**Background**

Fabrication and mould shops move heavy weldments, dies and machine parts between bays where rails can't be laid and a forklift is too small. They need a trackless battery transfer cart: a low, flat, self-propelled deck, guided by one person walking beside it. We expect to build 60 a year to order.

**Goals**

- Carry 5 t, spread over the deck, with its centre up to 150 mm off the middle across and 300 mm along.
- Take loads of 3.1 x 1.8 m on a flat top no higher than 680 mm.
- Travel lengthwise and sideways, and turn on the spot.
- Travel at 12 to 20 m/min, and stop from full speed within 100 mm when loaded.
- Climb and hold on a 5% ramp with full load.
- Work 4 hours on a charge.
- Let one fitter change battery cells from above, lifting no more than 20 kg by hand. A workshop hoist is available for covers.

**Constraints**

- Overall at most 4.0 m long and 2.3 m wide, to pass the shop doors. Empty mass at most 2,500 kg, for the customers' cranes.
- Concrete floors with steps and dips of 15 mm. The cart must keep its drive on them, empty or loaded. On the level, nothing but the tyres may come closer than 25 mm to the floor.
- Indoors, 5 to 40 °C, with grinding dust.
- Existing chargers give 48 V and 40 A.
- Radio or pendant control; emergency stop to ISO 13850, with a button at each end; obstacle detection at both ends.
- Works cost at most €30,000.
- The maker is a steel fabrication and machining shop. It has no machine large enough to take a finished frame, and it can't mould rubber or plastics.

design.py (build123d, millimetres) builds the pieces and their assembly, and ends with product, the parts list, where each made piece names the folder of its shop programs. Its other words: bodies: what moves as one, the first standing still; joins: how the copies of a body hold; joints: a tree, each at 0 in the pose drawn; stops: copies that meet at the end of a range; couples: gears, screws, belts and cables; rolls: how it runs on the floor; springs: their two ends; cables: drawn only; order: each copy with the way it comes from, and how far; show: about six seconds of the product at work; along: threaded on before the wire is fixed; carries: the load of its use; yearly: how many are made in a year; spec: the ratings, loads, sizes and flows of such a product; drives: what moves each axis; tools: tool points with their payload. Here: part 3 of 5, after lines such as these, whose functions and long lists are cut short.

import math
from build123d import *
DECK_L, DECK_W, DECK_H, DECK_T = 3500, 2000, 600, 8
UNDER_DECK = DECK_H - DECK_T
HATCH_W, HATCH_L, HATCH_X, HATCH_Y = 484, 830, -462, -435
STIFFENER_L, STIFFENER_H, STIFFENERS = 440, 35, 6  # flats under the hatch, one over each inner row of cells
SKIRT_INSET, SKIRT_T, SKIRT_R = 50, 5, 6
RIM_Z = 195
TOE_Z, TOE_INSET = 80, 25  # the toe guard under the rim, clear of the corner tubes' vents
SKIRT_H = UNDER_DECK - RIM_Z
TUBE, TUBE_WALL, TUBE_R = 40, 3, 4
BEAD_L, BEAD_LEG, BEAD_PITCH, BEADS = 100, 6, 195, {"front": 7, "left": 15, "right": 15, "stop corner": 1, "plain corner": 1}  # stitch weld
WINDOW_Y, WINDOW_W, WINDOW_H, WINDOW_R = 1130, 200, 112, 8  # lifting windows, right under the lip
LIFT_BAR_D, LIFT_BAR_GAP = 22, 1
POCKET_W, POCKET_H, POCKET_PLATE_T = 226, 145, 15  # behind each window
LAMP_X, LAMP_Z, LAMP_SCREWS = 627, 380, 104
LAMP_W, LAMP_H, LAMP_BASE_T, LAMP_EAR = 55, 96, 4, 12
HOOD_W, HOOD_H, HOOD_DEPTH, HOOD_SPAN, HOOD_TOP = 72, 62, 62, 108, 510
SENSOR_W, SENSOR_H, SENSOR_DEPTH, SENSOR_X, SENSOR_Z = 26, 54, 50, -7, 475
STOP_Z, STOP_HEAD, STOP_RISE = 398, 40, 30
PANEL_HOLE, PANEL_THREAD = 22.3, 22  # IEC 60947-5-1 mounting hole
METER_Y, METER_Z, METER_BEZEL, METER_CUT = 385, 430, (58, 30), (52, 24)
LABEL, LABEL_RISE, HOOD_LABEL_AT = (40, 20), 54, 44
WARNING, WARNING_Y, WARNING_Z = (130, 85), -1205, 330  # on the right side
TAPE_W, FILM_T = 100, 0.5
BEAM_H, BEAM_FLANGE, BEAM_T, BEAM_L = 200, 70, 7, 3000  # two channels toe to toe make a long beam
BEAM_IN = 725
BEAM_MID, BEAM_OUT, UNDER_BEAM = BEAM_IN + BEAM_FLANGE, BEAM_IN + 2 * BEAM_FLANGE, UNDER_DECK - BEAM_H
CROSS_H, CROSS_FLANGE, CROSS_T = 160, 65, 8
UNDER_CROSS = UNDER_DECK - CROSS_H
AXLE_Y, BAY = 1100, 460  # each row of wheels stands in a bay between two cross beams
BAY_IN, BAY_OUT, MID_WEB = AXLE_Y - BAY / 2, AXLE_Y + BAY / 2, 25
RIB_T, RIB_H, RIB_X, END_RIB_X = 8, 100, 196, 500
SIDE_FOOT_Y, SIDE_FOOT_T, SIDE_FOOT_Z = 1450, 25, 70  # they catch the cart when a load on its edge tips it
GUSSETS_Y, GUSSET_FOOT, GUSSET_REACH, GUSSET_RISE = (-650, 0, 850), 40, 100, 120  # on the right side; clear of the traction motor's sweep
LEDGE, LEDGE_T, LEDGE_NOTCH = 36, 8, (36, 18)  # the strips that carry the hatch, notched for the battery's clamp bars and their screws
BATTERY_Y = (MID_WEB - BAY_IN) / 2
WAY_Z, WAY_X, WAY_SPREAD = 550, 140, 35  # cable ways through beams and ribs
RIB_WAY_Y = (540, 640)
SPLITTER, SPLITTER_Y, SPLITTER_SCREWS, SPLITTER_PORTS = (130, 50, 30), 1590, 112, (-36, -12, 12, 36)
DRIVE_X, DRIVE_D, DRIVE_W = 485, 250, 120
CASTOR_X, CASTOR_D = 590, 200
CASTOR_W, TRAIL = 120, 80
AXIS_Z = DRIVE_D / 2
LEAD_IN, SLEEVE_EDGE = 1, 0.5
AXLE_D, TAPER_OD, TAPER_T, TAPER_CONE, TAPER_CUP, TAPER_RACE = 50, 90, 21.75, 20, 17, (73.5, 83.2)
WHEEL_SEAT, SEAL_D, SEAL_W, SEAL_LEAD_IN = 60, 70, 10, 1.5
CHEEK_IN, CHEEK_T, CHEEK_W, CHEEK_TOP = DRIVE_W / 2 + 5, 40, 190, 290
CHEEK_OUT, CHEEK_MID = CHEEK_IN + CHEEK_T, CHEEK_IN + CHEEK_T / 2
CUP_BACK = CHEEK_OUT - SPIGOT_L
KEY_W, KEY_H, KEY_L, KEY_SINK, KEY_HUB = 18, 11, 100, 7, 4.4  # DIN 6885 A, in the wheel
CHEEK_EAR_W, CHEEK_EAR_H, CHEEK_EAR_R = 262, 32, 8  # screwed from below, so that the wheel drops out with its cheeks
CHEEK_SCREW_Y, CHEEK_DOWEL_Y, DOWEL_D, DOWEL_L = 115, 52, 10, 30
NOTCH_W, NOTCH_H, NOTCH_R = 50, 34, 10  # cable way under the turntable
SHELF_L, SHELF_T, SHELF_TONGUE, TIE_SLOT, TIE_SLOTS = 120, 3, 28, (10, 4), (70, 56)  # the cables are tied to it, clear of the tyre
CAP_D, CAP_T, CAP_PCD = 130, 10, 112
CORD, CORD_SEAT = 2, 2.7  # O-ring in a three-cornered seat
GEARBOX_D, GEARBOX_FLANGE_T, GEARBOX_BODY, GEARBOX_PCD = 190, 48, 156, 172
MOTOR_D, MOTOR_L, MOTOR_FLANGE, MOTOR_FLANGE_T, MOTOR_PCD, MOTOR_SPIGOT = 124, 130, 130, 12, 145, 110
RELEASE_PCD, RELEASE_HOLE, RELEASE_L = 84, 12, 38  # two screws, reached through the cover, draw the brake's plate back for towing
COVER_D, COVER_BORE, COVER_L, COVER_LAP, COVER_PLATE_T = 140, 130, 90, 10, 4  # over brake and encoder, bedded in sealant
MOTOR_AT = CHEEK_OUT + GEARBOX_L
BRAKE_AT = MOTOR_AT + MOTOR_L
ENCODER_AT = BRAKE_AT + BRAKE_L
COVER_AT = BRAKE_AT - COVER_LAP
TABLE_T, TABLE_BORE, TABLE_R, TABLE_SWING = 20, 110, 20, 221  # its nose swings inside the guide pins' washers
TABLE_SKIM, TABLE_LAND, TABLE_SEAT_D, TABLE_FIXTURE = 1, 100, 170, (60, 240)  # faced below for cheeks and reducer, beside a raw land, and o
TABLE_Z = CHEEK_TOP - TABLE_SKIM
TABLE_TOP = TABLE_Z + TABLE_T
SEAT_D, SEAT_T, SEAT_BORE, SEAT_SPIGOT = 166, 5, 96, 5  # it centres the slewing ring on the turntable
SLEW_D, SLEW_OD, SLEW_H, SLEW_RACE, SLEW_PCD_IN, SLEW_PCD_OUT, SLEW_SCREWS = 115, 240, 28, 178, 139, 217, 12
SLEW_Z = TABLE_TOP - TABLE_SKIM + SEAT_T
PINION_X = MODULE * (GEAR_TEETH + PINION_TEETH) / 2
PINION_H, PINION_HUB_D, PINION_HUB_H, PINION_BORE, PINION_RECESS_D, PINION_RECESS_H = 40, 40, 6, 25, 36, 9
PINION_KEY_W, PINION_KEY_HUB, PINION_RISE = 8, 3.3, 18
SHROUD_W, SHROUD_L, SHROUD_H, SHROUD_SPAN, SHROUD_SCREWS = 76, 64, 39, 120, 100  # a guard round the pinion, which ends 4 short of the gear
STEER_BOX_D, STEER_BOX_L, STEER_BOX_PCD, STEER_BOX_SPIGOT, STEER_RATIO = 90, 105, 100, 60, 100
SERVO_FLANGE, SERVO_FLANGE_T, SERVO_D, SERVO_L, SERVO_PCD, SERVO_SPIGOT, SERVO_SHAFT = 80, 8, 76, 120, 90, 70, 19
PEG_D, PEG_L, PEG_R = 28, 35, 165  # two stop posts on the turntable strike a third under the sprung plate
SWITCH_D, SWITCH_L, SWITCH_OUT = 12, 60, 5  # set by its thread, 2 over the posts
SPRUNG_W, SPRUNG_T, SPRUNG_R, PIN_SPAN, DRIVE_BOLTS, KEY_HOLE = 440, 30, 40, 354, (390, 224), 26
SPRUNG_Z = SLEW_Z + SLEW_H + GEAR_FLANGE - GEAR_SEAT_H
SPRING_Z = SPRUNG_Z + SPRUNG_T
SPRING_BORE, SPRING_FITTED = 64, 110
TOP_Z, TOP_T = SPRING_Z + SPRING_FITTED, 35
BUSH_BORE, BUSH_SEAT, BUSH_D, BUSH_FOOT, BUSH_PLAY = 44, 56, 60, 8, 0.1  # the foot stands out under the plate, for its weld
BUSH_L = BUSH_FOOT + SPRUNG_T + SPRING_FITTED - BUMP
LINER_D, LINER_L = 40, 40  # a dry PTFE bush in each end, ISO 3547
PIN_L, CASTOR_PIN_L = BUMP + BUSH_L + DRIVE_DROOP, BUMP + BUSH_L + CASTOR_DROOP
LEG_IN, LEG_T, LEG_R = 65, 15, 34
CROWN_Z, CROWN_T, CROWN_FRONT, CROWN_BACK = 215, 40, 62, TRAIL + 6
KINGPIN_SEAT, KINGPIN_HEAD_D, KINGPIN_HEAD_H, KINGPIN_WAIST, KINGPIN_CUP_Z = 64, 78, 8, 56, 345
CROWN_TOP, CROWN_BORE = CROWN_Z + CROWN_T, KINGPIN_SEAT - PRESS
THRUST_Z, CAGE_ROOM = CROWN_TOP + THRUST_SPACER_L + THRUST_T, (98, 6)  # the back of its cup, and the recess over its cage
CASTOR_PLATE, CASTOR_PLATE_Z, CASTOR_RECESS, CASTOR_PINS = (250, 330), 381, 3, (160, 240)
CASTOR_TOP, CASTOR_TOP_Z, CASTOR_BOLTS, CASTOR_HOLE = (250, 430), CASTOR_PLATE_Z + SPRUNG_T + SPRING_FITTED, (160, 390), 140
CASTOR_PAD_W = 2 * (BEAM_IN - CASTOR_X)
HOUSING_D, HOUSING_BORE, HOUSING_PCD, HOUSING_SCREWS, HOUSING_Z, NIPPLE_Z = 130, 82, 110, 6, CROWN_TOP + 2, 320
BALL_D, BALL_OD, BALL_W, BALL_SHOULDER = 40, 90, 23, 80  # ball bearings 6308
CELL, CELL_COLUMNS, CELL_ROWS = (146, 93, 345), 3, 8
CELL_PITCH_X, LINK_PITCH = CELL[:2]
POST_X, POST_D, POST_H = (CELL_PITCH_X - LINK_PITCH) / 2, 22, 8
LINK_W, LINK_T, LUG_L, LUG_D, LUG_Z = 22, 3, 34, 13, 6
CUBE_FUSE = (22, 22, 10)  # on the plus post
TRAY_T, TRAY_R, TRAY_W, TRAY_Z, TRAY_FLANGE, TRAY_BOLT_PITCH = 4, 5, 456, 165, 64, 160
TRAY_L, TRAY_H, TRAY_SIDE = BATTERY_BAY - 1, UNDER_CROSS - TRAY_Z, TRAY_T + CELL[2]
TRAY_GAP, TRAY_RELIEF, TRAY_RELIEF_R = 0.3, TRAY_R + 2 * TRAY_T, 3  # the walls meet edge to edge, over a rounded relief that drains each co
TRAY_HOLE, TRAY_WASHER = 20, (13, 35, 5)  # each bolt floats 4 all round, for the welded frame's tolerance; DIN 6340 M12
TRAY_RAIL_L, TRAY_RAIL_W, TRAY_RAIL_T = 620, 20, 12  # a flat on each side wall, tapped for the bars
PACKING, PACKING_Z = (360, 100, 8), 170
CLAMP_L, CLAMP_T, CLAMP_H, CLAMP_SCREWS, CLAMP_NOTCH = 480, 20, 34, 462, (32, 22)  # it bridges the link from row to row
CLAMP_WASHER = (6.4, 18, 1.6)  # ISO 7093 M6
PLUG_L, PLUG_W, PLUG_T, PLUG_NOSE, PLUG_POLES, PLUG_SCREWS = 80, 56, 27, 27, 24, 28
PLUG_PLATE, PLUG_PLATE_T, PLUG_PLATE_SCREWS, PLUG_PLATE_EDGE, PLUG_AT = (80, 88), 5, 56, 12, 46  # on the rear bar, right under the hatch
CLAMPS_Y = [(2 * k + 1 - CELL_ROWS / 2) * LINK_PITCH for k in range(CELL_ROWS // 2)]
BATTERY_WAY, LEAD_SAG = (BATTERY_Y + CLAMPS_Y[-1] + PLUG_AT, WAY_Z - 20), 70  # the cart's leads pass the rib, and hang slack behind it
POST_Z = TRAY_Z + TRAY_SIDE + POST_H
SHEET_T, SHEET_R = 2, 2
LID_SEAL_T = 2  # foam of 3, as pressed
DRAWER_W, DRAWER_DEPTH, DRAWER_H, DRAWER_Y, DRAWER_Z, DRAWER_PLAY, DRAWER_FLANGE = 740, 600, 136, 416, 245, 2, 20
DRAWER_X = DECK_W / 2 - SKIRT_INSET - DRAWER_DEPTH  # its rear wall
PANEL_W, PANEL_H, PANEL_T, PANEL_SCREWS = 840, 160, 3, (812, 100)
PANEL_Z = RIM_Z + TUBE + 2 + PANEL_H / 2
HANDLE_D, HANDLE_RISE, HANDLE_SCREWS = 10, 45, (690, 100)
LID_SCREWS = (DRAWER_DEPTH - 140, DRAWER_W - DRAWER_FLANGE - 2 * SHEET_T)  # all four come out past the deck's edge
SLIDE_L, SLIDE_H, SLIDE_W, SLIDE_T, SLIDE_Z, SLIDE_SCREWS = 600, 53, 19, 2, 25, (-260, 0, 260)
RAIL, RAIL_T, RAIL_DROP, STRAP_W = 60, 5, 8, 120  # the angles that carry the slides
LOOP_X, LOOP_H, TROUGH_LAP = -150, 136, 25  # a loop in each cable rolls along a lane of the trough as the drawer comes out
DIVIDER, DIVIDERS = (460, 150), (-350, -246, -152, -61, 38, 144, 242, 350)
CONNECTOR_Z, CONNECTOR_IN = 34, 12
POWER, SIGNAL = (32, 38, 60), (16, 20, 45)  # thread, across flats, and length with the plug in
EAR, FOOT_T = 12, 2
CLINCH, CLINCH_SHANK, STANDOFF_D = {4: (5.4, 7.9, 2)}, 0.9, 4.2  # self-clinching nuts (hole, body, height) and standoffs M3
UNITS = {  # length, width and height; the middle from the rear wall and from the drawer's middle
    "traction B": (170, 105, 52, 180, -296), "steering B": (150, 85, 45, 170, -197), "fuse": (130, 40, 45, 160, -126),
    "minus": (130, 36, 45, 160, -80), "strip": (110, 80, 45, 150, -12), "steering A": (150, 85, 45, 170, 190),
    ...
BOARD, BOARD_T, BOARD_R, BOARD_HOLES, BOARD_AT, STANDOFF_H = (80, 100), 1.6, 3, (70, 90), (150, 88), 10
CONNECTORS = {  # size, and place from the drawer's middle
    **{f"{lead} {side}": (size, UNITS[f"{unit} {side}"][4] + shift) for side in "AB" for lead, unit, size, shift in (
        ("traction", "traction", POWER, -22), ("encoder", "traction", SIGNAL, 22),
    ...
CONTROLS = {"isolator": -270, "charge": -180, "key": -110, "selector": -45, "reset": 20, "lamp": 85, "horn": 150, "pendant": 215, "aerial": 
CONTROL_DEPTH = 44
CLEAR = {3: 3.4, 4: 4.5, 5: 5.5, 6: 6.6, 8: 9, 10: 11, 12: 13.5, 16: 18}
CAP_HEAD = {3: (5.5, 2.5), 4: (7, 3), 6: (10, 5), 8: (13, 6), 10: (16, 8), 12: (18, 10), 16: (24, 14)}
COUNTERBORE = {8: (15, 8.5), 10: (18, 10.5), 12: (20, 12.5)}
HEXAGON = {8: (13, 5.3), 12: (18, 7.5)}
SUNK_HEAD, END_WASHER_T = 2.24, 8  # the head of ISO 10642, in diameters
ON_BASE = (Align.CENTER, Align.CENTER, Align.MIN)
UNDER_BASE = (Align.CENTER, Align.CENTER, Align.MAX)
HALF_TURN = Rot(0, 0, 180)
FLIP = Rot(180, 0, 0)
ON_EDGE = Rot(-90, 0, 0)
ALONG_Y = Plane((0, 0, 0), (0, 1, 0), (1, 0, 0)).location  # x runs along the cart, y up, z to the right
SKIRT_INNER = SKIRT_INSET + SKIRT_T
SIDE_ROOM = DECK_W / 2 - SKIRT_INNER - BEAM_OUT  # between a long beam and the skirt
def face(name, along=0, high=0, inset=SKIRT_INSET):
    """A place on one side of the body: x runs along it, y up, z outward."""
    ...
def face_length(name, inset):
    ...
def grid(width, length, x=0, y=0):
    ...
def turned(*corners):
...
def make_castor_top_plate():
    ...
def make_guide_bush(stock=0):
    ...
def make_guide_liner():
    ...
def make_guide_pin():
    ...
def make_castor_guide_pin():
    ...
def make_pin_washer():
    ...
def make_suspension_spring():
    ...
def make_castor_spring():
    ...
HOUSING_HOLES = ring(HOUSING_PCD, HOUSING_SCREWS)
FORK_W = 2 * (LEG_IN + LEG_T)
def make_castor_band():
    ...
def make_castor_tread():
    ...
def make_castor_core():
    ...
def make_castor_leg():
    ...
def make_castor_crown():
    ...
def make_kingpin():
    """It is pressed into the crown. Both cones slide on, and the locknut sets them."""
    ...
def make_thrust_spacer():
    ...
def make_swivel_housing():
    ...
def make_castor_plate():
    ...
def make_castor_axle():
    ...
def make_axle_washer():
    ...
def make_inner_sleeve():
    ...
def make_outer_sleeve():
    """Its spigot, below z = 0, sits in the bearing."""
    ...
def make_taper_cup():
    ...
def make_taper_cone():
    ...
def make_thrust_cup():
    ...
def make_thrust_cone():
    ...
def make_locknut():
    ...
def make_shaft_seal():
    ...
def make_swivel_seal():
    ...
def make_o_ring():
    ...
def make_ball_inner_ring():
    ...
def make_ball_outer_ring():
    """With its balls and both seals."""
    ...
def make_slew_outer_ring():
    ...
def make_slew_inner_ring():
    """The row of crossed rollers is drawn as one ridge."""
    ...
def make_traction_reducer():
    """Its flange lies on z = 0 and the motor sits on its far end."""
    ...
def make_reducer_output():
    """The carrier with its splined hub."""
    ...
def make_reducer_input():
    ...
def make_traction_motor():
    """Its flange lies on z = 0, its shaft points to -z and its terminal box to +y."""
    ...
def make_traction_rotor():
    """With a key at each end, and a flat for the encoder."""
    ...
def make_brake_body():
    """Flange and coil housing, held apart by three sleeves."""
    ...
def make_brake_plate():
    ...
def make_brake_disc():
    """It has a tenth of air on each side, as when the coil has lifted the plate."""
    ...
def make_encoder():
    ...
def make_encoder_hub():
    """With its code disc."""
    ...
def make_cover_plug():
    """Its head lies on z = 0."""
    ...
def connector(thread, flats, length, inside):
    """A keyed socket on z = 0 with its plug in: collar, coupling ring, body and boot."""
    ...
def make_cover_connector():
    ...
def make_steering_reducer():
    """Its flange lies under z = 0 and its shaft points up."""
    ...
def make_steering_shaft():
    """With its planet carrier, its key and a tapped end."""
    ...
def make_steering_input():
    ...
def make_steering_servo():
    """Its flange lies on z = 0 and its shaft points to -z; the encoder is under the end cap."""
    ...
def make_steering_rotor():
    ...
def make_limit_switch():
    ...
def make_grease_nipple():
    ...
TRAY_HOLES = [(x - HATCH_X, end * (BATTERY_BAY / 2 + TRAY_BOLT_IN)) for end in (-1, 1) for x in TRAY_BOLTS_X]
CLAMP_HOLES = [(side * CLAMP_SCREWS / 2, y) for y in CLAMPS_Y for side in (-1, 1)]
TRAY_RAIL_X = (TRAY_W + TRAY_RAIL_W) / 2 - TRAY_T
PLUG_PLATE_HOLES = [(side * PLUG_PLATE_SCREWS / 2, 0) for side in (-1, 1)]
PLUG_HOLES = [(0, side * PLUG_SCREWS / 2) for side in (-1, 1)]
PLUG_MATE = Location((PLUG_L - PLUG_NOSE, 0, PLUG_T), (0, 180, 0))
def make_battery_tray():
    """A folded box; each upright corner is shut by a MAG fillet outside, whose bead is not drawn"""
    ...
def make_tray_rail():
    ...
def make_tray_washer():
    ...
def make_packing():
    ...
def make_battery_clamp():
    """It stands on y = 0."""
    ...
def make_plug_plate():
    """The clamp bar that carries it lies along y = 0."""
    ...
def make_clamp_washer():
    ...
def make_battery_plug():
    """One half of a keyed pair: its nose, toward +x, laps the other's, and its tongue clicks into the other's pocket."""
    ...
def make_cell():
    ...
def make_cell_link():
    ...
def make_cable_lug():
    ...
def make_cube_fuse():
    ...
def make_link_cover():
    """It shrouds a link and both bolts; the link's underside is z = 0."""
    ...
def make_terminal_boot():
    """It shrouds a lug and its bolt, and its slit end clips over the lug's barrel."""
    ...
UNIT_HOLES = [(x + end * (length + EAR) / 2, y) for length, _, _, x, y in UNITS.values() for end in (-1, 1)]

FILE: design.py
STANDOFF_HOLES = grid(*BOARD_HOLES, *BOARD_AT)
LID_HOLES = grid(*LID_SCREWS, DRAWER_DEPTH / 2)
SLIDE_HOLES = [Location((SLIDE_X + x, side * (DRAWER_W / 2 - SHEET_T), SLIDE_Z), (90 * side, 0, 0)) for side in (-1, 1) for x in SLIDE_SCREWS]  # z points inward


def make_drawer():
    """Its rear corners are welded shut, and sealant fills their reliefs; neither is drawn"""
    side, half, relief = (DRAWER_W - SHEET_T) / 2, SHEET_T / 2, 2 * SHEET_T + SHEET_R
    wall = [(DRAWER_W / 2 - DRAWER_FLANGE, DRAWER_H - half), (side, DRAWER_H - half), (side, half)]
    with BuildPart() as drawer:
        extrude(folded(Plane.YZ.offset(relief), [(-y, z) for y, z in wall] + wall[::-1], SHEET_T, SHEET_R), DRAWER_DEPTH - relief, dir=(1, 0, 0))
        extrude(folded(Plane.XZ, [(half, DRAWER_H), (half, half), (2 * relief, half)], SHEET_T, SHEET_R), DRAWER_W / 2 - relief, both=True)
        with Locations((0, 0, relief)):  # above the reliefs the walls meet edge to edge
            Box(SHEET_T, DRAWER_W - 2 * (SHEET_T + TRAY_GAP), DRAWER_H - relief, align=(Align.MIN, Align.CENTER, Align.MIN))
        for way in (-1, 1):
            corner = [(way * y, z) for y, z in (*wall[:2], (side, relief))]
            extrude(folded(Plane.YZ.offset(SHEET_T + TRAY_GAP), corner, SHEET_T, SHEET_R), relief, dir=(1, 0, 0))
        for (thread, *_), y in CONNECTORS.values():
            with Locations(Location((0, y, CONNECTOR_Z), (0, 90, 0))):
                Hole(thread / 2 + 0.2, 2 * SHEET_T)
        with Locations(*UNIT_HOLES, *[(x, y, DRAWER_H) for x, y in LID_HOLES], *SLIDE_HOLES):
            Hole(CLINCH[4][0] / 2, 2 * SHEET_T)
        with Locations(*STANDOFF_HOLES):
            Hole(STANDOFF_D / 2, 2 * SHEET_T)
    return drawer.part


def make_drawer_lid():
    with BuildPart() as lid:
        with BuildSketch():
            with Locations((DRAWER_DEPTH / 2 - 1, 0)):
                RectangleRounded(DRAWER_DEPTH - 2, DRAWER_W, 3)
            with Locations(*LID_HOLES):
                Circle(CLEAR[4] / 2, mode=Mode.SUBTRACT)
        extrude(amount=SHEET_T)
    return lid.part


def make_lid_seal():
    """A frame under the lid, which lies on the drawer's flanges, rear wall and lip."""
    with BuildPart() as seal:
        with BuildSketch():
            with Locations((DRAWER_DEPTH / 2 - 1, 0)):
                RectangleRounded(DRAWER_DEPTH - 2, DRAWER_W, 3)
                Rectangle(DRAWER_DEPTH - 2 - 2 * DRAWER_FLANGE, DRAWER_W - 2 * DRAWER_FLANGE, mode=Mode.SUBTRACT)
            with Locations(*LID_HOLES):
                Circle(CLEAR[4] / 2, mode=Mode.SUBTRACT)
        extrude(amount=LID_SEAL_T)
    return seal.part


def make_drawer_lip():
    """Behind the switch panel, between the drawer's flanges."""
    return plate(DRAWER_FLANGE, DRAWER_W - 2 * DRAWER_FLANGE, SHEET_T)


def make_switch_panel():
    with BuildPart() as panel:
        with BuildSketch():
            RectangleRounded(PANEL_W, PANEL_H, 6)
            with Locations(*grid(*PANEL_SCREWS)):
                Circle(CLEAR[5] / 2, mode=Mode.SUBTRACT)
            with Locations(*grid(*HANDLE_SCREWS)):
                Circle(CLEAR[6] / 2, mode=Mode.SUBTRACT)
            with Locations(*[(y, 0) for y in CONTROLS.values()]):
                Circle(PANEL_HOLE / 2, mode=Mode.SUBTRACT)
        extrude(amount=PANEL_T)
    return panel.part


def make_handle():
    half, top = HANDLE_SCREWS[1] / 2, HANDLE_RISE - HANDLE_D / 2
    with BuildPart() as handle:
        with BuildLine(Plane.YZ):
            FilletPolyline((-half, 0), (-half, top), (half, top), (half, 0), radius=15)
        with BuildSketch():
            with Locations((0, -half)):
                Circle(HANDLE_D / 2)
        sweep()
        with Locations((0, -half), (0, half)):
            Cylinder(6 / 2, 12, align=ON_BASE, mode=Mode.SUBTRACT)
    return handle.part


def slide_rail(height, web, lip, flange, hole):
    """One of a slide's three channels, along x; the cabinet's side is z = 0. The balls are part of the middle one; the stops and the lock aren't drawn"""
    with BuildPart() as rail:
        with BuildSketch(Plane.YZ):
            with Locations((0, (web + lip) / 2)):
                Rectangle(height, abs(lip - web))
                with Locations((0, math.copysign(SLIDE_T, lip - web))):
                    Rectangle(height - 2 * flange, abs(lip - web), mode=Mode.SUBTRACT)
        extrude(amount=SLIDE_L / 2, both=True)
        with Locations(*[(x, 0) for x in SLIDE_SCREWS]):
            Hole(hole / 2)
    return rail.part


def make_outer_slide():
    return slide_rail(SLIDE_H, 0, SLIDE_W - 3, SLIDE_T, CLEAR[4])


def make_middle_slide():
    return slide_rail(SLIDE_H - 2 * SLIDE_T - 0.1, 6, SLIDE_W - 2, 6, 12)


def make_inner_slide():
    return slide_rail(SLIDE_H - 2 * SLIDE_T - 12.2, SLIDE_W, 9, SLIDE_T, CLEAR[4])


def make_output_board():
    with BuildPart() as board:
        with BuildSketch():
            RectangleRounded(*BOARD, BOARD_R)
            with Locations(*grid(*BOARD_HOLES)):
                Circle(3.2 / 2, mode=Mode.SUBTRACT)
        extrude(amount=BOARD_T)
    return board.part


def make_unit(name, fins=0):
    """An electrical unit on a foot with two ears: a row of terminals at each end, and cooling fins between them."""
    length, width, height, *_ = UNITS[name]
    with BuildPart() as unit:
        with BuildSketch():
            RectangleRounded(length + 2 * EAR, width, 3)
            with GridLocations(length + EAR, 0, 2, 1):
                Circle(CLEAR[4] / 2, mode=Mode.SUBTRACT)
        extrude(amount=FOOT_T)
        Box(length, width, height - 6, align=ON_BASE)
        with GridLocations(length - 24, 0, 2, 1):
            Box(18, width - 8, height, align=ON_BASE)
        if fins:
            with GridLocations(0, (width - 3) / (fins - 1), 1, fins):
                Box(length - 56, 3, height + 4, align=ON_BASE)
    return unit.part


def make_power_connector():
    return connector(*POWER, CONNECTOR_IN)


def make_signal_connector():
    return connector(*SIGNAL, CONNECTOR_IN)


def make_standoff():
    with BuildPart() as standoff:
        revolve(turned((3, 0), (STANDOFF_D, 0), (STANDOFF_D, STANDOFF_H), (3, STANDOFF_H)), Axis.Z)
    return standoff.part


def make_clinch_nut(size):
    hole, body, high = CLINCH[size]
    with BuildPart() as nut:
        revolve(turned((size, -CLINCH_SHANK), (hole, -CLINCH_SHANK), (hole, 0), (body, 0), (body, high), (size, high)), Axis.Z)
    return nut.part


def make_control(collar, rise, grip=None):
    """A fitting for the switch panel; grip is the length and height of its key or handle."""
    with BuildPart() as control:
        revolve(panel_barrel(collar, rise), Axis.Z)
        if grip:
            with BuildSketch(Plane.XY.offset(rise)):
                SlotOverall(grip[0], grip[0] / 5, rotation=90)
            extrude(amount=grip[1])
    return control.part


def make_socket(collar, rise, poles):
    with BuildPart() as socket:
        revolve(panel_barrel(collar, rise, CONTROL_DEPTH - 14), Axis.Z)
        with Locations((0, 0, rise)):
            with PolarLocations(collar / 5, poles):
                Hole(collar / 4 / poles + 0.3, rise - 2)
    return socket.part


def make_isolator_body():
    with BuildPart() as body:
        with BuildSketch(Plane.XY.offset(-14)):
            RectangleRounded(66, 56, 8)
        extrude(amount=22 - CONTROL_DEPTH)
        Cylinder(PANEL_THREAD / 2, 18, align=UNDER_BASE, mode=Mode.SUBTRACT)
        with Locations(*[(side * 18, 0, -CONTROL_DEPTH) for side in (-1, 1)]):
            Cylinder(8, 8, align=ON_BASE)
    return body.part


def make_aerial():
    with BuildPart() as aerial:
        revolve(panel_barrel(28, 24), Axis.Z)
        with Locations(Location((0, 0, 16), (-90, 0, 0))):
            Cylinder(5, 110, align=ON_BASE)
    return aerial.part


# Standard fasteners


def shank(size, length):
    return [(0, -length), (size, -length, min(0.6, 0.12 * size)), (size, 0)]


def with_socket(section, key, top, depth):
    with BuildPart() as screw:
        revolve(section, Axis.Z)
        with BuildSketch(Plane.XY.offset(top)):
            RegularPolygon(key / 2, 6, major_radius=False)
        extrude(amount=-depth, mode=Mode.SUBTRACT)
    return screw.part


def make_cap_screw(size, length):
    head, key = CAP_HEAD[size]
    return with_socket(turned(*shank(size, length), (head, 0), (head, size, size / 10), (0, size)), key, size, 0.55 * size)


def make_button_screw(size, length):
    head, high = {5: 9.5, 6: 10.5}[size], 0.55 * size
    section = turned(*shank(size, length), (head, 0), (head, 0.3 * high), (0.8 * head, 0.7 * high), (0.5 * head, high), (0, high))
    return with_socket(section, 0.6 * size, high, 0.6 * high)


def make_sunk_screw(size, length):
    head = SUNK_HEAD * size
    return with_socket(turned(*shank(size, length)[:2], (size, (size - head) / 2), (head, 0), (0, 0)), 0.6 * size, 0, 0.35 * size)


def make_pan_screw(size, length):
    head, high = {3: (5.6, 2.4), 4: (8, 3.1)}[size]
    with BuildPart() as screw:
        revolve(turned(*shank(size, length), (head, 0), (head, 0.45 * high), (0.6 * head, high), (0, high)), Axis.Z)
        with Locations(*[Location((0, 0, high), (0, 0, turn)) for turn in (0, 90)]):
            Box(0.5 * head, 0.12 * head, 0.6 * high, align=UNDER_BASE, mode=Mode.SUBTRACT)
    return screw.part


def make_hex_bolt(size, length):
    flats, high = HEXAGON[size]
    with BuildPart() as bolt:
        with BuildSketch():
            RegularPolygon(flats / 2, 6, major_radius=False)
        extrude(amount=high)
        revolve(turned(*shank(size, length), (0, 0)), Axis.Z)
    return bolt.part


def make_nut(size, flats, high, insert=0):
    """insert is the height of a locking nut's nylon ring."""
    with BuildPart() as nut:
        with BuildSketch():
            RegularPolygon(flats / 2, 6, major_radius=False)
            Circle(size / 2, mode=Mode.SUBTRACT)
        extrude(amount=high)
        if insert:
            revolve(turned((size, high), (flats - 1, high), (0.8 * flats, high + insert), (size, high + insert)), Axis.Z)
    return nut.part


def make_dowel(size, length):
    with BuildPart() as dowel:
        revolve(turned((0, 0), (size, 0, size / 10), (size, length, size / 10), (0, length)), Axis.Z)
    return dowel.part


# Places

DRIVES = [Pos(-DRIVE_X, AXLE_Y), HALF_TURN * Pos(-DRIVE_X, AXLE_Y)]  # A and B; each motor points outward
CASTORS = [Pos(-CASTOR_X, -AXLE_Y), Pos(CASTOR_X, AXLE_Y)]
DRAWER = Pos(DRAWER_X, DRAWER_Y, DRAWER_Z)
TRAY = Pos(HATCH_X, BATTERY_Y, TRAY_Z)
STEER_BOX = Pos(PINION_X, 0, CHEEK_TOP)
SERVO = STEER_BOX * Pos(0, 0, -STEER_BOX_L) * FLIP
SPLITTER_AT = Pos(RIB_X - RIB_T / 2, SPLITTER_Y, WAY_Z) * HALF_TURN * ALONG_Y
CROSS_BEAMS = [Location((0, y, UNDER_CROSS + CROSS_H / 2), (0, 0, turn)) for y, turn in ((-BAY_OUT, 180), (-BAY_IN, 0), (MID_WEB, 180), (BAY_IN, 180), (BAY_OUT, 0))]
WINDOWS = [face(side, end * WINDOW_Y, UNDER_DECK - POCKET_PLATE_T - POCKET_H, DECK_W / 2 - BEAM_OUT) for side in ("left", "right") for end in (-1, 1)]
LAMPS = [face("front", side * LAMP_X, LAMP_Z) for side in (-1, 1)]
STOP = face("stop corner", 0, STOP_Z)
CELLS = [(HATCH_X + way * (1 - column) * CELL_PITCH_X, BATTERY_Y + ((CELL_ROWS - 1) / 2 - row) * LINK_PITCH, way)
         for row in range(CELL_ROWS) for way in [(-1) ** (row + 1)] for column in range(CELL_COLUMNS)]  # in the order of the current
POSTS = [Vector(x + end * way * POST_X, y, POST_Z) for x, y, way in CELLS for end in (1, -1)]
LINKS = [Plane((a + b) / 2, b - a, (0, 0, 1)).location for a, b in zip(POSTS[1::2], POSTS[2::2])]
LUGS = [Pos(POSTS[0]) * Pos(0, 0, CUBE_FUSE[2]), Pos(POSTS[-1]) * HALF_TURN]  # plus and minus

STOP_POSTS = [*[Pos(x, y, TABLE_TOP) for x, y in STRIKERS], Pos(*STOP_PEG, SPRUNG_Z) * FLIP]
GROMMETS = {  # for each cross beam, the ways that cables take
    0: [-WAY_X], 1: [-WAY_X, DRIVE_X - WAY_SPREAD, DRIVE_X + WAY_SPREAD], 2: [-WAY_X, WAY_X, DRIVE_X - WAY_SPREAD, DRIVE_X + WAY_SPREAD],
    3: [WAY_X, WAY_SPREAD - DRIVE_X, -WAY_SPREAD - DRIVE_X], 4: [WAY_X],
}


def copies(piece, places):
    return [place * piece for place in places]


def both_ends(*places):
    return [turn * place for turn in (Location(), HALF_TURN) for place in places]


def in_drives(*places):
    return [unit * place for unit in DRIVES for place in places]


def in_castors(*places):
    return [unit * place for unit in CASTORS for place in places]


def guides(k, mount):
    """The seats of the four springs over one side's drive (0) or castor (1)."""
    return spread(CASTORS[k], CASTOR_PIN_HOLES, CASTOR_PLATE_Z + SPRUNG_T) if mount else spread(DRIVES[k], PIN_HOLES, SPRING_Z)


def in_guides(*places, mounts=(0, 1)):
    return [seat * place for k in (0, 1) for mount in mounts for seat in guides(k, mount) for place in places]


def pin_ends(below=0):
    return [seat * Pos(0, 0, SPRING_FITTED - length - below) * FLIP for k in (0, 1) for mount, length in enumerate((PIN_L, CASTOR_PIN_L)) for seat in guides(k, mount)]


def spread(place, points, z=0):
    return [place * Pos(x, y, z) for x, y in points]


def axis(side, distance, y=0, z=AXIS_Z):
    """A place on a wheel's axis, that far to one side; its z points on outward and its y up."""
    return Plane((side * distance, y, z), (0, side, 0), (side, 0, 0)).location


def castor_axis(side, distance):
    return axis(side, distance, TRAIL, CASTOR_D / 2)


def tubes(*names):
    return both_ends(*[face(name, 0, z, SKIRT_INSET - TUBE / 2) * ON_EDGE for name in names for z in (UNDER_DECK - TUBE / 2, RIM_Z + TUBE / 2)])


def toes(*names):
    return both_ends(*[face(name, 0, (RIM_Z + TOE_Z) / 2, TOE_INSET) for name in names])


def unit_place(name):
    return DRAWER * Pos(*UNITS[name][3:], SHEET_T)


def control(name):
    return face("right", DRAWER_Y + CONTROLS[name], PANEL_Z, SKIRT_INSET - PANEL_T)


def connectors(size, behind=0):
    return [DRAWER * Location((behind, y, CONNECTOR_Z), (0, -90, 0)) for kind, y in CONNECTORS.values() if kind == size]


KEYED = axis(1, 0) * Rot(0, 0, 90)  # the axle's key points up
BUSH_AT = -BUSH_FOOT - SPRUNG_T  # from a spring's seat
COVER, COVER_END = axis(-1, COVER_AT), axis(-1, COVER_AT + COVER_L + COVER_PLATE_T)
SLIDES = [DRAWER * Location((SLIDE_X, side * (DRAWER_W / 2 + SLIDE_W), SLIDE_Z), (90 * side, 0, 0)) for side in (-1, 1)]
PLUG_SEAT = TRAY * Pos(0, CLAMPS_Y[-1], TRAY_SIDE + CLAMP_H)
PLUGS = [PLUG_SEAT * Pos(0, PLUG_AT, PLUG_PLATE_T) * half for half in (Location(), PLUG_MATE)]  # the battery's half and the cart's
PACKINGS = [TRAY * Rot(0, 0, turn) * Location((along, inside / 2 - TRAY_T, PACKING_Z), (90, 0, 0)) for turn in (0, 90, 180, 270)
            for inside, along in ([(TRAY_L, 0)] if turn % 180 == 0 else [(TRAY_W, side * TRAY_L / 4) for side in (-1, 1)])]
STITCHES = [(end, name, along) for end in (0, 1) for name in ("front", ("left", "right")[end], "stop corner", "plain corner")
            for along in [(k - (BEADS[name] - 1) / 2) * BEAD_PITCH for k in range(BEADS[name])]
            if name != "right" or abs(along - DRAWER_Y) > (PANEL_W + BEAD_L) / 2]  # under the switch panel they lie below the rim


def stitch(end, name, along):
    return Rot(0, 0, 0 if name == "right" else 180 * end) * face(name, along, RIM_Z + TUBE)


if __name__ == "__main__":
    assembly = Compound(children=[
        Pos(0, 0, UNDER_DECK) * make_deck(),  # Deck-1
        Pos(HATCH_X, HATCH_Y, UNDER_DECK) * make_hatch(),  # Hatch-1
        *copies(make_hatch_stiffener(), [Location((HATCH_X, BATTERY_Y + (k - (STIFFENERS - 1) / 2) * LINK_PITCH + RIB_T / 2, UNDER_DECK - STIFFENER_H / 2), (90, 0, 0)) for k in range(STIFFENERS)]),  # Hatch stiffener
        face("left") * make_left_skirt(),  # Left skirt-1
        face("right") * make_right_skirt(),  # Right skirt-1
        *copies(make_end_skirt(), both_ends(face("front"))),  # End skirt
        *copies(make_side_tube(), tubes("left")),  # Side tube
        *copies(make_end_tube(), tubes("front")),  # End tube
        *copies(make_corner_tube(), tubes("stop corner", "plain corner")),  # Corner tube
        *copies(make_side_toe_guard(), toes("left")),  # Side toe guard
        *copies(make_end_toe_guard(), toes("front")),  # End toe guard
        *copies(make_corner_toe_guard(), toes("stop corner", "plain corner")),  # Corner toe guard
        *copies(make_side_foot(), both_ends(*[Location((-BEAM_OUT - SIDE_ROOM / 2, y, (UNDER_DECK + SIDE_FOOT_Z) / 2), (90, 0, 0)) for y in (SIDE_FOOT_Y + SIDE_FOOT_T, -SIDE_FOOT_Y)])),  # Side foot
        *copies(make_weld_bead(), [stitch(*place) for place in STITCHES]),  # Weld bead
        *copies(make_long_channel(), both_ends(*[Location((-x, 0, UNDER_DECK - BEAM_H / 2), (0, 0, turn)) * ON_EDGE for x, turn in ((BEAM_IN, 90), (BEAM_OUT, -90))])),  # Long channel
        *copies(make_beam_cap(), both_ends(*[Location((-BEAM_MID, end * BEAM_L / 2, UNDER_DECK - BEAM_H / 2), (-90 * end, 0, 0)) for end in (-1, 1)])),  # Beam cap
        *copies(make_cross_beam(), [beam * ON_EDGE for beam in CROSS_BEAMS]),  # Cross beam
        *copies(make_front_rib(), [Pos(side * RIB_X - RIB_T / 2, 0) * ALONG_Y for side in (-1, 1)]),  # Front rib
        *copies(make_rear_rib(), [Pos(side * RIB_X - RIB_T / 2, 0) * ALONG_Y for side in (-1, 1)]),  # Rear rib
        *copies(make_end_rib(), both_ends(*[Pos(x - RIB_T / 2, 0) * ALONG_Y for x in (RIB_X, -RIB_X, END_RIB_X, -END_RIB_X)])),  # End rib
        *copies(make_bay_rib(), both_ends(*[Pos(x, AXLE_Y, UNDER_CROSS + CROSS_H / 2) * ALONG_Y for x in (DRIVE_PAD_W - BEAM_IN, -RIB_T / 2, BEAM_IN - CASTOR_PAD_W - RIB_T)])),  # Bay rib
        *copies(make_gusset(), both_ends(*[HALF_TURN * Location((BEAM_OUT, y + RIB_T / 2, 0), (90, 0, 0)) for y in GUSSETS_Y])),  # Gusset
        *copies(make_drive_pad(), in_drives(Pos(0, 0, TOP_Z + TOP_T))),  # Drive pad
        *copies(make_castor_pad(), in_castors(Pos(0, 0, CASTOR_TOP_Z + TOP_T))),  # Castor pad
        *copies(make_lifting_pocket(), WINDOWS),  # Lifting pocket
        *copies(make_pocket_plate(), [window * Location((0, y, SIDE_ROOM / 2), (90, 0, 0)) for window in WINDOWS for y in (0, POCKET_H + POCKET_PLATE_T)]),  # Pocket plate
        *copies(make_lifting_bar(), [window * Location((0, 0, SIDE_ROOM - LIFT_BAR_GAP - LIFT_BAR_D / 2), (-90, 0, 0)) for window in WINDOWS]),  # Lifting bar
        *copies(make_hatch_ledge(), [Location((x, BATTERY_Y, UNDER_DECK - LEDGE_T), (0, 0, turn)) for x, turn in ((-BEAM_IN, 0), (-RIB_X - RIB_T / 2, 180))]),  # Hatch ledge
        *copies(make_drawer_rail(), [DRAWER * Location((SLIDE_X, side * RAIL_Y, -RAIL_DROP), (0, 0, 90 + 90 * side)) for side in (-1, 1)]),  # Drawer rail
        *copies(make_rail_strap(), [DRAWER * Location((BEAM_MID - DRAWER_X, y, STRAP_L / 2 - RAIL_DROP), (90, 0, 0)) for y in (-RAIL_Y, RAIL_Y + RIB_T)]),  # Rail strap
        Pos(TROUGH_X, DRAWER_Y, TROUGH_Z) * make_cable_trough(),  # Cable trough-1
        *copies(make_trough_divider(), [Location((TROUGH_X + 10 + DIVIDER[0] / 2, DRAWER_Y + y + SHEET_T / 2, TROUGH_Z + SHEET_T + DIVIDER[1] / 2), (90, 0, 0)) for y in DIVIDERS]),  # Trough divider
        *copies(make_grommet(), [Location((x, (CROSS_BEAMS[k] * Pos(0, CROSS_T / 2)).position.Y, WAY_Z), (90, 0, 0)) for k, ways in GROMMETS.items() for x in ways]
                + [Location((side * RIB_X, y, WAY_Z), (0, 90, 0)) for side in (-1, 1) for y in RIB_WAY_Y] + [Location((-RIB_X, *BATTERY_WAY), (0, 90, 0))]),  # Grommet

        *copies(make_sensor_hood(), both_ends(face("front", 0, HOOD_TOP))),  # Sensor hood
        *copies(make_pan_screw(4, 8), both_ends(*spread(face("front"), HOOD_HOLES, SHEET_T))),  # Hood screw
        *copies(make_sensor(), both_ends(face("front", SENSOR_X, SENSOR_Z))),  # Obstacle sensor
        *copies(make_sensor_lens(), both_ends(face("front", SENSOR_X, SENSOR_Z))),  # Sensor lens
        *copies(make_sensor_lamp(), both_ends(face("front", SENSOR_X, SENSOR_Z))),  # Sensor lamp
        *copies(make_sensor_bracket(), both_ends(face("front", SENSOR_X, SENSOR_Z))),  # Sensor bracket
        *copies(make_pan_screw(4, 8), both_ends(*[face("front", SENSOR_X, SENSOR_Z) * hole * Pos(0, 0, SHEET_T) for hole in BRACKET_HOLES])),  # Bracket screw
        *copies(make_pan_screw(4, 8), both_ends(*[place * FLIP for place in spread(face("front"), SENSOR_HOLES, -SKIRT_T)])),  # Sensor screw
        *copies(make_lamp_base(), both_ends(*LAMPS)),  # Lamp base
        *copies(make_lamp_lens(), both_ends(*LAMPS)),  # Lamp lens
        *copies(make_cap_screw(4, 10), both_ends(*spread(face("front"), LAMP_HOLES, LAMP_BASE_T))),  # Lamp screw
        *copies(make_stop_guard(), both_ends(STOP)),  # Stop guard
        *copies(make_stop_body(), both_ends(STOP * Pos(0, 0, SHEET_T))),  # Stop button body
        *copies(make_stop_head(), both_ends(STOP * Pos(0, 0, SHEET_T))),  # Stop button head
        *copies(make_panel_nut(), both_ends(STOP * Pos(0, 0, -SKIRT_T))),  # Stop button nut
        *copies(make_contact_block(), both_ends(STOP * Pos(0, 0, SHEET_T))),  # Stop contacts
        face("left", -METER_Y, METER_Z) * make_meter(),  # Battery meter-1
        face("left", -METER_Y, METER_Z) * make_meter_display(),  # Meter display-1
        *copies(make_label(), [*both_ends(STOP * Pos(0, LABEL_RISE)), face("left", -METER_Y, METER_Z + METER_BEZEL[1] + 5),
                               *both_ends(face("front", 0, HOOD_TOP, SKIRT_INSET - HOOD_LABEL_AT) * ON_EDGE)]),  # Label
        face("right", WARNING_Y, WARNING_Z) * make_warning_plate(),  # Warning plate-1
        *copies(make_tape(), both_ends(*[face(name, end * (face_length(name, SKIRT_INNER + SKIRT_R) - TAPE_W) / 2, RIM_Z + SKIRT_H / 2) for name in ("front", "left") for end in (-1, 1)])),  # Reflective tape
        *copies(make_splitter(), both_ends(SPLITTER_AT)),  # Junction box
        *copies(make_pan_screw(4, 12), both_ends(*spread(SPLITTER_AT, [(y - SPLITTER_Y, 0) for y, _ in SPLITTER_HOLES], 6))),  # Junction screw

        *copies(make_drive_tread(), in_drives(KEYED)),  # Drive tread
        *copies(make_drive_band(), in_drives(KEYED)),  # Drive tyre band
        *copies(make_drive_core(), in_drives(KEYED)),  # Drive core
        *copies(make_drive_axle(), in_drives(KEYED)),  # Drive axle
        *copies(make_wheel_key(), in_drives(KEYED * Pos(WHEEL_SEAT / 2 - KEY_SINK, 0, 0))),  # Wheel key
        *copies(make_seal_spacer(), in_drives(axis(1, DRIVE_W / 2))),  # Seal spacer
        *copies(make_shim(), in_drives(axis(1, CUP_BACK))),  # Shim ring
        *copies(make_shaft_seal(), in_drives(axis(-1, CHEEK_IN), axis(1, CHEEK_IN))),  # Shaft seal
        *copies(make_taper_cup(), in_drives(axis(-1, CUP_BACK) * FLIP, axis(1, CUP_BACK) * FLIP)),  # Axle bearing cup
        *copies(make_taper_cone(), in_drives(axis(-1, CUP_BACK) * FLIP, axis(1, CUP_BACK) * FLIP)),  # Axle bearing cone
        *copies(make_o_ring(), in_drives(axis(-1, CHEEK_OUT - 0.4 * CORD), axis(1, CHEEK_OUT - 0.4 * CORD))),  # O-ring
        *copies(make_fork_cheek(), in_drives(axis(-1, CHEEK_IN), axis(1, CHEEK_IN))),  # Fork cheek
        *copies(make_cable_shelf(), in_drives(Pos(0, 0, CHEEK_TOP - NOTCH_H))),  # Cable shelf
        *copies(make_button_screw(6, 12), in_drives(*spread(Pos(), SHELF_HOLES, CHEEK_TOP - NOTCH_H + SHELF_T))),  # Shelf screw
        *copies(make_bearing_cap(), in_drives(axis(1, CHEEK_OUT))),  # Bearing cap
        *copies(make_cap_screw(8, 25), in_drives(*spread(axis(1, CHEEK_OUT), CAP_HOLES, CAP_T))),  # Cap screw
        *copies(make_traction_reducer(), in_drives(axis(-1, CHEEK_OUT))),  # Traction reducer
        *copies(make_reducer_output(), in_drives(axis(-1, CHEEK_OUT))),  # Traction reducer output
        *copies(make_reducer_input(), in_drives(axis(-1, CHEEK_OUT))),  # Traction reducer input
        *copies(make_cap_screw(8, 70), in_drives(*spread(axis(-1, CHEEK_OUT), GEARBOX_HOLES, GEARBOX_FLANGE_T))),  # Reducer screw
        *copies(make_traction_motor(), in_drives(axis(-1, MOTOR_AT))),  # Traction motor
        *copies(make_traction_rotor(), in_drives(axis(-1, MOTOR_AT))),  # Traction rotor
        *copies(make_cap_screw(8, 25), in_drives(*spread(axis(-1, MOTOR_AT), MOTOR_HOLES, MOTOR_FLANGE_T))),  # Motor screw
        *copies(make_brake_body(), in_drives(axis(-1, BRAKE_AT))),  # Brake body
        *copies(make_brake_plate(), in_drives(axis(-1, BRAKE_AT))),  # Brake plate
        *copies(make_brake_disc(), in_drives(axis(-1, BRAKE_AT))),  # Brake disc
        *copies(make_cap_screw(6, 70), in_drives(*spread(axis(-1, ENCODER_AT), BRAKE_HOLES))),  # Brake screw
        *copies(make_cap_screw(6, RELEASE_L), in_drives(*spread(axis(-1, ENCODER_AT), RELEASE_HOLES, 1))),  # Release screw
        *copies(make_encoder(), in_drives(axis(-1, ENCODER_AT))),  # Encoder
        *copies(make_encoder_hub(), in_drives(axis(-1, ENCODER_AT))),  # Encoder hub
        *copies(make_cap_screw(3, 8), in_drives(*spread(axis(-1, ENCODER_AT), ENCODER_HOLES, FOOT_T))),  # Encoder screw
        *copies(make_brake_cover(), in_drives(COVER)),  # Brake cover
        *copies(make_cover_connector(), in_drives(*[COVER * socket for socket in SOCKETS])),  # Cover connector
        *copies(make_cover_plate(), in_drives(COVER * Pos(0, 0, COVER_L))),  # Cover plate
        *copies(make_cover_plug(), in_drives(*spread(COVER_END, RELEASE_HOLES))),  # Cover plug
        *copies(make_cap_screw(6, 110), in_drives(*spread(COVER_END, COVER_HOLES))),  # Cover screw
        *copies(make_turntable(), in_drives(Pos(0, 0, TABLE_Z))),  # Turntable
        *copies(make_dowel(DOWEL_D, DOWEL_L), in_drives(*spread(Pos(), CHEEK_DOWELS, CHEEK_TOP - DOWEL_L / 2))),  # Cheek dowel
        *copies(make_cap_screw(16, 50), in_drives(*[place * FLIP for place in spread(Pos(), CHEEK_SCREWS, CHEEK_TOP - CHEEK_EAR_H)])),  # Cheek screw
        *copies(make_stop_post(), in_drives(*STOP_POSTS)),  # Stop post
        *copies(make_cap_screw(12, 40), in_drives(*[post * Pos(0, 0, PEG_L - COUNTERBORE[12][1]) for post in STOP_POSTS])),  # Post screw
        *copies(make_steering_reducer(), in_drives(STEER_BOX)),  # Steering reducer
        *copies(make_steering_shaft(), in_drives(STEER_BOX)),  # Steering reducer output
        *copies(make_steering_input(), in_drives(SERVO)),  # Steering reducer input
        *copies(make_cap_screw(8, 25), in_drives(*spread(STEER_BOX, STEER_BOX_HOLES, TABLE_T - TABLE_SKIM - COUNTERBORE[8][1]))),  # Steering reducer screw
        *copies(make_steering_servo(), in_drives(SERVO)),  # Steering motor
        *copies(make_steering_rotor(), in_drives(SERVO)),  # Steering rotor
        *copies(make_cap_screw(6, 20), in_drives(*spread(SERVO, SERVO_HOLES, SERVO_FLANGE_T))),  # Steering motor screw
        *copies(make_pinion(), in_drives(STEER_BOX * Pos(0, 0, PINION_RISE))),  # Pinion
        *copies(make_pinion_washer(), in_drives(STEER_BOX * Pos(0, 0, PINION_RISE + PINION_H - PINION_RECESS_H))),  # Pinion washer
        *copies(make_sunk_screw(10, 25), in_drives(STEER_BOX * Pos(0, 0, PINION_RISE + PINION_H - PINION_RECESS_H + END_WASHER_T))),  # Pinion screw
        *copies(make_pinion_guard(), in_drives(Location((PINION_X + SHROUD_W / 2, 0, TABLE_TOP), (0, 0, -90)))),  # Pinion guard
        *copies(make_button_screw(6, 12), in_drives(*spread(Pos(), SHROUD_HOLES, TABLE_TOP + SHEET_T))),  # Guard screw
        *copies(make_ring_seat(), in_drives(Pos(0, 0, SLEW_Z - SEAT_T))),  # Ring seat
        *copies(make_slew_inner_ring(), in_drives(Pos(0, 0, SLEW_Z))),  # Slewing inner ring
        *copies(make_slew_outer_ring(), in_drives(Pos(0, 0, SLEW_Z))),  # Slewing outer ring
        *copies(make_cap_screw(8, 35), in_drives(*spread(Pos(), INNER_RING_HOLES, SLEW_Z + SLEW_H - COUNTERBORE[8][1]))),  # Inner ring screw
        *copies(make_steering_gear(), in_drives(Pos(0, 0, SLEW_Z + SLEW_H))),  # Steering gear
        *copies(make_sprung_plate(), in_drives(Pos(0, 0, SPRUNG_Z))),  # Sprung plate
        *copies(make_cap_screw(8, 55), in_drives(*spread(Pos(), OUTER_RING_HOLES, SPRING_Z))),  # Outer ring screw
        *copies(make_limit_switch(), in_drives(*spread(Pos(), SWITCHES, SPRUNG_Z - SWITCH_OUT))),  # Limit switch
        *copies(make_nut(SWITCH_D, 18, 6), in_drives(*spread(Pos(), SWITCHES, SPRING_Z))),  # Limit switch nut
        *copies(make_drive_top_plate(), in_drives(Pos(0, 0, TOP_Z))),  # Drive top plate
        *copies(make_cap_screw(16, 55), in_drives(*[place * FLIP for place in spread(Pos(), DRIVE_HOLES, TOP_Z)])),  # Drive screw

        *copies(make_guide_bush(), in_guides(Pos(0, 0, BUSH_AT))),  # Guide bush
        *copies(make_guide_liner(), in_guides(Pos(0, 0, BUSH_AT + LEAD_IN), Pos(0, 0, BUSH_AT + BUSH_L - LEAD_IN - LINER_L))),  # Guide liner
        *copies(make_suspension_spring(), in_guides(Pos(), mounts=[0])),  # Suspension spring
        *copies(make_castor_spring(), in_guides(Pos(), mounts=[1])),  # Castor spring
        *copies(make_guide_pin(), in_guides(Pos(0, 0, SPRING_FITTED), mounts=[0])),  # Guide pin
        *copies(make_castor_guide_pin(), in_guides(Pos(0, 0, SPRING_FITTED), mounts=[1])),  # Castor guide pin
        *copies(make_pin_washer(), pin_ends()),  # Pin washer
        *copies(make_sunk_screw(10, 25), pin_ends(END_WASHER_T)),  # Pin screw

        *copies(make_castor_tread(), in_castors(castor_axis(1, 0))),  # Castor tread
        *copies(make_castor_band(), in_castors(castor_axis(1, 0))),  # Castor tyre band
        *copies(make_castor_core(), in_castors(castor_axis(1, 0))),  # Castor core
        *copies(make_ball_outer_ring(), in_castors(*[castor_axis(side, CASTOR_W / 2 - BALL_W) for side in (-1, 1)])),  # Wheel bearing outer ring
        *copies(make_ball_inner_ring(), in_castors(*[castor_axis(side, CASTOR_W / 2 - BALL_W) for side in (-1, 1)])),  # Wheel bearing inner ring
        *copies(make_inner_sleeve(), in_castors(castor_axis(1, 0))),  # Inner sleeve
        *copies(make_outer_sleeve(), in_castors(*[castor_axis(side, CASTOR_W / 2) for side in (-1, 1)])),  # Outer sleeve
        *copies(make_castor_axle(), in_castors(castor_axis(1, -FORK_W / 2))),  # Castor axle
        *copies(make_axle_washer(), in_castors(castor_axis(1, FORK_W / 2))),  # Axle washer
        *copies(make_sunk_screw(10, 25), in_castors(castor_axis(1, FORK_W / 2 + END_WASHER_T))),  # Axle screw
        *copies(make_castor_leg(), in_castors(castor_axis(1, -FORK_W / 2), castor_axis(1, LEG_IN))),  # Castor leg
        *copies(make_castor_crown(), in_castors(Pos(0, 0, CROWN_Z))),  # Castor crown
        *copies(make_kingpin(), in_castors(Pos(0, 0, CROWN_Z))),  # Kingpin
        *copies(make_thrust_spacer(), in_castors(Pos(0, 0, CROWN_TOP))),  # Thrust spacer
        *copies(make_swivel_seal(), in_castors(Pos(0, 0, HOUSING_Z))),  # Swivel seal
        *copies(make_thrust_cup(), in_castors(Pos(0, 0, THRUST_Z) * FLIP)),  # Thrust bearing cup
        *copies(make_thrust_cone(), in_castors(Pos(0, 0, THRUST_Z) * FLIP)),  # Thrust bearing cone
        *copies(make_swivel_housing(), in_castors(Pos(0, 0, HOUSING_Z))),  # Swivel housing
        *copies(make_taper_cup(), in_castors(Pos(0, 0, KINGPIN_CUP_Z))),  # Swivel bearing cup
        *copies(make_taper_cone(), in_castors(Pos(0, 0, KINGPIN_CUP_Z))),  # Swivel bearing cone
        *copies(make_locknut(), in_castors(Pos(0, 0, KINGPIN_CUP_Z + TAPER_T))),  # Kingpin locknut
        *copies(make_grease_nipple(), in_castors(Location((0, -HOUSING_D / 2, NIPPLE_Z), (90, 0, 0)))),  # Grease nipple
        *copies(make_castor_plate(), in_castors(Pos(0, 0, CASTOR_PLATE_Z))),  # Castor plate
        *copies(make_cap_screw(10, 35), in_castors(*spread(Pos(), HOUSING_HOLES, CASTOR_PLATE_Z + SPRUNG_T - COUNTERBORE[10][1]))),  # Housing screw
        *copies(make_castor_top_plate(), in_castors(Pos(0, 0, CASTOR_TOP_Z))),  # Castor top plate

        *copies(make_cap_screw(16, 55), in_castors(*[place * FLIP for place in spread(Pos(), CASTOR_HOLES, CASTOR_TOP_Z)])),  # Castor screw

        TRAY * make_battery_tray(),  # Battery tray-1
        *copies(make_tray_rail(), [TRAY * place for place in both_ends(Pos(TRAY_RAIL_X, 0, TRAY_SIDE - TRAY_RAIL_T))]),  # Tray rail
        *copies(make_tray_washer(), [place * FLIP for place in spread(TRAY, TRAY_HOLES, TRAY_H - TRAY_T)]),  # Tray washer
        *copies(make_hex_bolt(12, 30), [place * FLIP for place in spread(TRAY, TRAY_HOLES, TRAY_H - TRAY_T - TRAY_WASHER[2])]),  # Tray bolt
        *copies(make_nut(12, 19, 10), spread(TRAY, TRAY_HOLES, TRAY_H + CROSS_T)),  # Tray nut
        *copies(make_packing(), PACKINGS),  # Cell packing
        *copies(make_cell(), [Location((x, y, TRAY_Z + TRAY_T), (0, 0, 90 + 90 * way)) for x, y, way in CELLS]),  # Battery cell
        *copies(make_cell_link(), LINKS),  # Cell link
        Pos(POSTS[0]) * make_cube_fuse(),  # Battery fuse-1
        *copies(make_cable_lug(), LUGS),  # Cable lug
        LUGS[0] * Pos(0, 0, LINK_T) * make_hex_bolt(8, 25),  # Fuse screw-1
        *copies(make_hex_bolt(8, 16), [Pos(post) * Pos(0, 0, LINK_T) for post in POSTS[1:]]),  # Terminal bolt
        *copies(make_link_cover(), LINKS),  # Link cover
        *copies(make_terminal_boot(), LUGS),  # Terminal boot
        *copies(make_battery_clamp(), [TRAY * Location((0, y + CLAMP_T / 2, TRAY_SIDE), (90, 0, 0)) for y in CLAMPS_Y]),  # Battery clamp
        *copies(make_clamp_washer(), spread(TRAY, CLAMP_HOLES, TRAY_SIDE + CLAMP_H)),  # Clamp washer
        *copies(make_cap_screw(6, 45), spread(TRAY, CLAMP_HOLES, TRAY_SIDE + CLAMP_H + CLAMP_WASHER[2])),  # Clamp screw
        PLUG_SEAT * make_plug_plate(),  # Plug plate-1
        *copies(make_cap_screw(6, 25), spread(PLUG_SEAT, PLUG_PLATE_HOLES, PLUG_PLATE_T)),  # Plug plate screw
        *copies(make_battery_plug(), PLUGS),  # Battery plug
        *copies(make_cap_screw(6, 35), spread(PLUGS[0], PLUG_HOLES, PLUG_T)),  # Plug screw

        DRAWER * make_drawer(),  # Drawer-1
        DRAWER * Pos(DRAWER_DEPTH - DRAWER_FLANGE / 2, 0, DRAWER_H - SHEET_T) * make_drawer_lip(),  # Drawer lip-1
        DRAWER * Pos(0, 0, DRAWER_H) * make_lid_seal(),  # Lid seal-1
        DRAWER * Pos(0, 0, DRAWER_H + LID_SEAL_T) * make_drawer_lid(),  # Drawer lid-1
        *copies(make_clinch_nut(4), [place * FLIP for place in spread(DRAWER, UNIT_HOLES) + spread(DRAWER, LID_HOLES, DRAWER_H - SHEET_T)] + [DRAWER * hole for hole in SLIDE_HOLES]),  # Clinch nut
        *copies(make_pan_screw(4, 8), spread(DRAWER, LID_HOLES, DRAWER_H + LID_SEAL_T + SHEET_T)),  # Lid screw
        face("right", DRAWER_Y, PANEL_Z) * make_switch_panel(),  # Switch panel-1
        *copies(make_button_screw(5, 8), spread(face("right"), PANEL_HOLES, PANEL_T)),  # Panel screw
        *copies(make_handle(), [face("right", DRAWER_Y + side * HANDLE_SCREWS[0] / 2, PANEL_Z, SKIRT_INSET - PANEL_T) for side in (-1, 1)]),  # Drawer handle
        *copies(make_cap_screw(6, 12), [place * FLIP for place in spread(face("right", DRAWER_Y, PANEL_Z), grid(*HANDLE_SCREWS))]),  # Handle screw
        *copies(make_outer_slide(), SLIDES),  # Outer slide
        *copies(make_middle_slide(), SLIDES),  # Middle slide
        *copies(make_inner_slide(), SLIDES),  # Inner slide
        *copies(make_pan_screw(4, 8), [slide * seat * Pos(x, 0) for seat in (Pos(0, 0, SLIDE_T), Pos(0, 0, SLIDE_W - SLIDE_T) * FLIP) for slide in SLIDES for x in SLIDE_SCREWS]),  # Slide screw
        *copies(make_unit("traction A", 12), [unit_place("traction A"), unit_place("traction B")]),  # Traction drive
        *copies(make_unit("steering A", 10), [unit_place("steering A"), unit_place("steering B")]),  # Steering drive
        unit_place("fuse") * make_unit("fuse"),  # Main fuse-1
        unit_place("plus") * make_unit("plus"),  # Drive fuses-1
        unit_place("aux") * make_unit("aux"),  # Control fuses-1
        unit_place("minus") * make_unit("minus"),  # Bus bar-1
        unit_place("strip") * make_unit("strip"),  # Terminal strip-1
        unit_place("contactor") * make_unit("contactor"),  # Main contactor-1
        unit_place("precharge") * make_unit("precharge"),  # Precharge unit-1
        unit_place("converter") * make_unit("converter", 8),  # Converter-1
        unit_place("safety") * make_unit("safety"),  # Safety relay-1
        unit_place("plc") * make_unit("plc"),  # PLC-1
        unit_place("receiver") * make_unit("receiver"),  # Radio receiver-1
        *copies(make_pan_screw(4, 6), spread(DRAWER, UNIT_HOLES, SHEET_T + FOOT_T)),  # Unit screw
        *copies(make_standoff(), spread(DRAWER, STANDOFF_HOLES)),  # Standoff
        DRAWER * Pos(*BOARD_AT, STANDOFF_H) * make_output_board(),  # Output board-1
        *copies(make_pan_screw(3, 6), spread(DRAWER, STANDOFF_HOLES, STANDOFF_H + BOARD_T)),  # Board screw
        *copies(make_power_connector(), connectors(POWER)),  # Power connector
        *copies(make_nut(*POWER[:2], 5), connectors(POWER, SHEET_T + 5)),  # Power connector nut
        *copies(make_signal_connector(), connectors(SIGNAL)),  # Signal connector
        *copies(make_nut(*SIGNAL[:2], 5), connectors(SIGNAL, SHEET_T + 5)),  # Signal connector nut
        control("isolator") * make_control(56, 12, (52, 18)),  # Isolator handle-1
        control("isolator") * make_isolator_body(),  # Isolator-1
        control("charge") * make_socket(44, 22, 3),  # Charge socket-1
        control("key") * make_control(30, 12, (18, 22)),  # Key switch-1
        control("selector") * make_control(30, 9, (27, 16)),  # Mode selector-1
        control("key") * make_contact_block(),  # Key contacts-1
        control("selector") * make_contact_block(),  # Selector contacts-1
        control("reset") * make_control(29, 10),  # Reset button-1
        control("reset") * make_contact_block(),  # Reset contacts-1
        control("lamp") * make_control(29, 12),  # Power lamp-1
        control("horn") * make_socket(30, 12, 6),  # Horn-1
        control("pendant") * make_socket(32, 14, 12),  # Pendant socket-1
        control("aerial") * make_aerial(),  # Aerial-1
        *copies(make_panel_nut(), [control(name) * Pos(0, 0, -PANEL_T) for name in CONTROLS]),  # Panel nut
    ])


# Cables


def cable(d, finish, *corners):
    """A cable along straight runs with a bend of four diameters at each corner. A corner is a point on the frame or (body, point)."""
    stops = [c if isinstance(c[0], str) else ("frame", c) for c in (tuple(c) for c in corners)]
    bodies, points = [body for body, _ in stops], [Vector(*point) for _, point in stops]
    ways = [(b - a).normalized() for a, b in zip(points, points[1:])]
    through = [(bodies[0], points[0], ways[0])]
    for body, point, before, after in zip(bodies[1:], points[1:], ways, ways[1:]):
        reach = 4 * d * math.tan(math.radians(before.get_angle(after)) / 2)
        through += [(body, point - before * reach, before), (body, point + after * reach, after)] if reach > 0.1 else [(body, point, after)]
    through.append((bodies[-1], points[-1], ways[-1]))
    return {"d": d, "finish": finish, "through": [[body, [round(v, 2) for v in point], [round(v, 4) for v in way]] for body, point, way in through]}


def at(place, x=0, y=0, z=0):
    return (place * Pos(x, y, z)).position


def from_drawer(name, lane_x, top_y, shift=0):
    """From a plug on the drawer's rear wall, round its loop in the trough, and up to the cable ways."""
    (_, _, length), y = CONNECTORS[name]
    y, z = DRAWER_Y + y + shift, DRAWER_Z + CONNECTOR_Z
    return [(DRAWER_X - length, y, z), (LOOP_X, y, z), (LOOP_X, y, z + LOOP_H), (lane_x, y, z + LOOP_H), (lane_x, top_y, WAY_Z)]
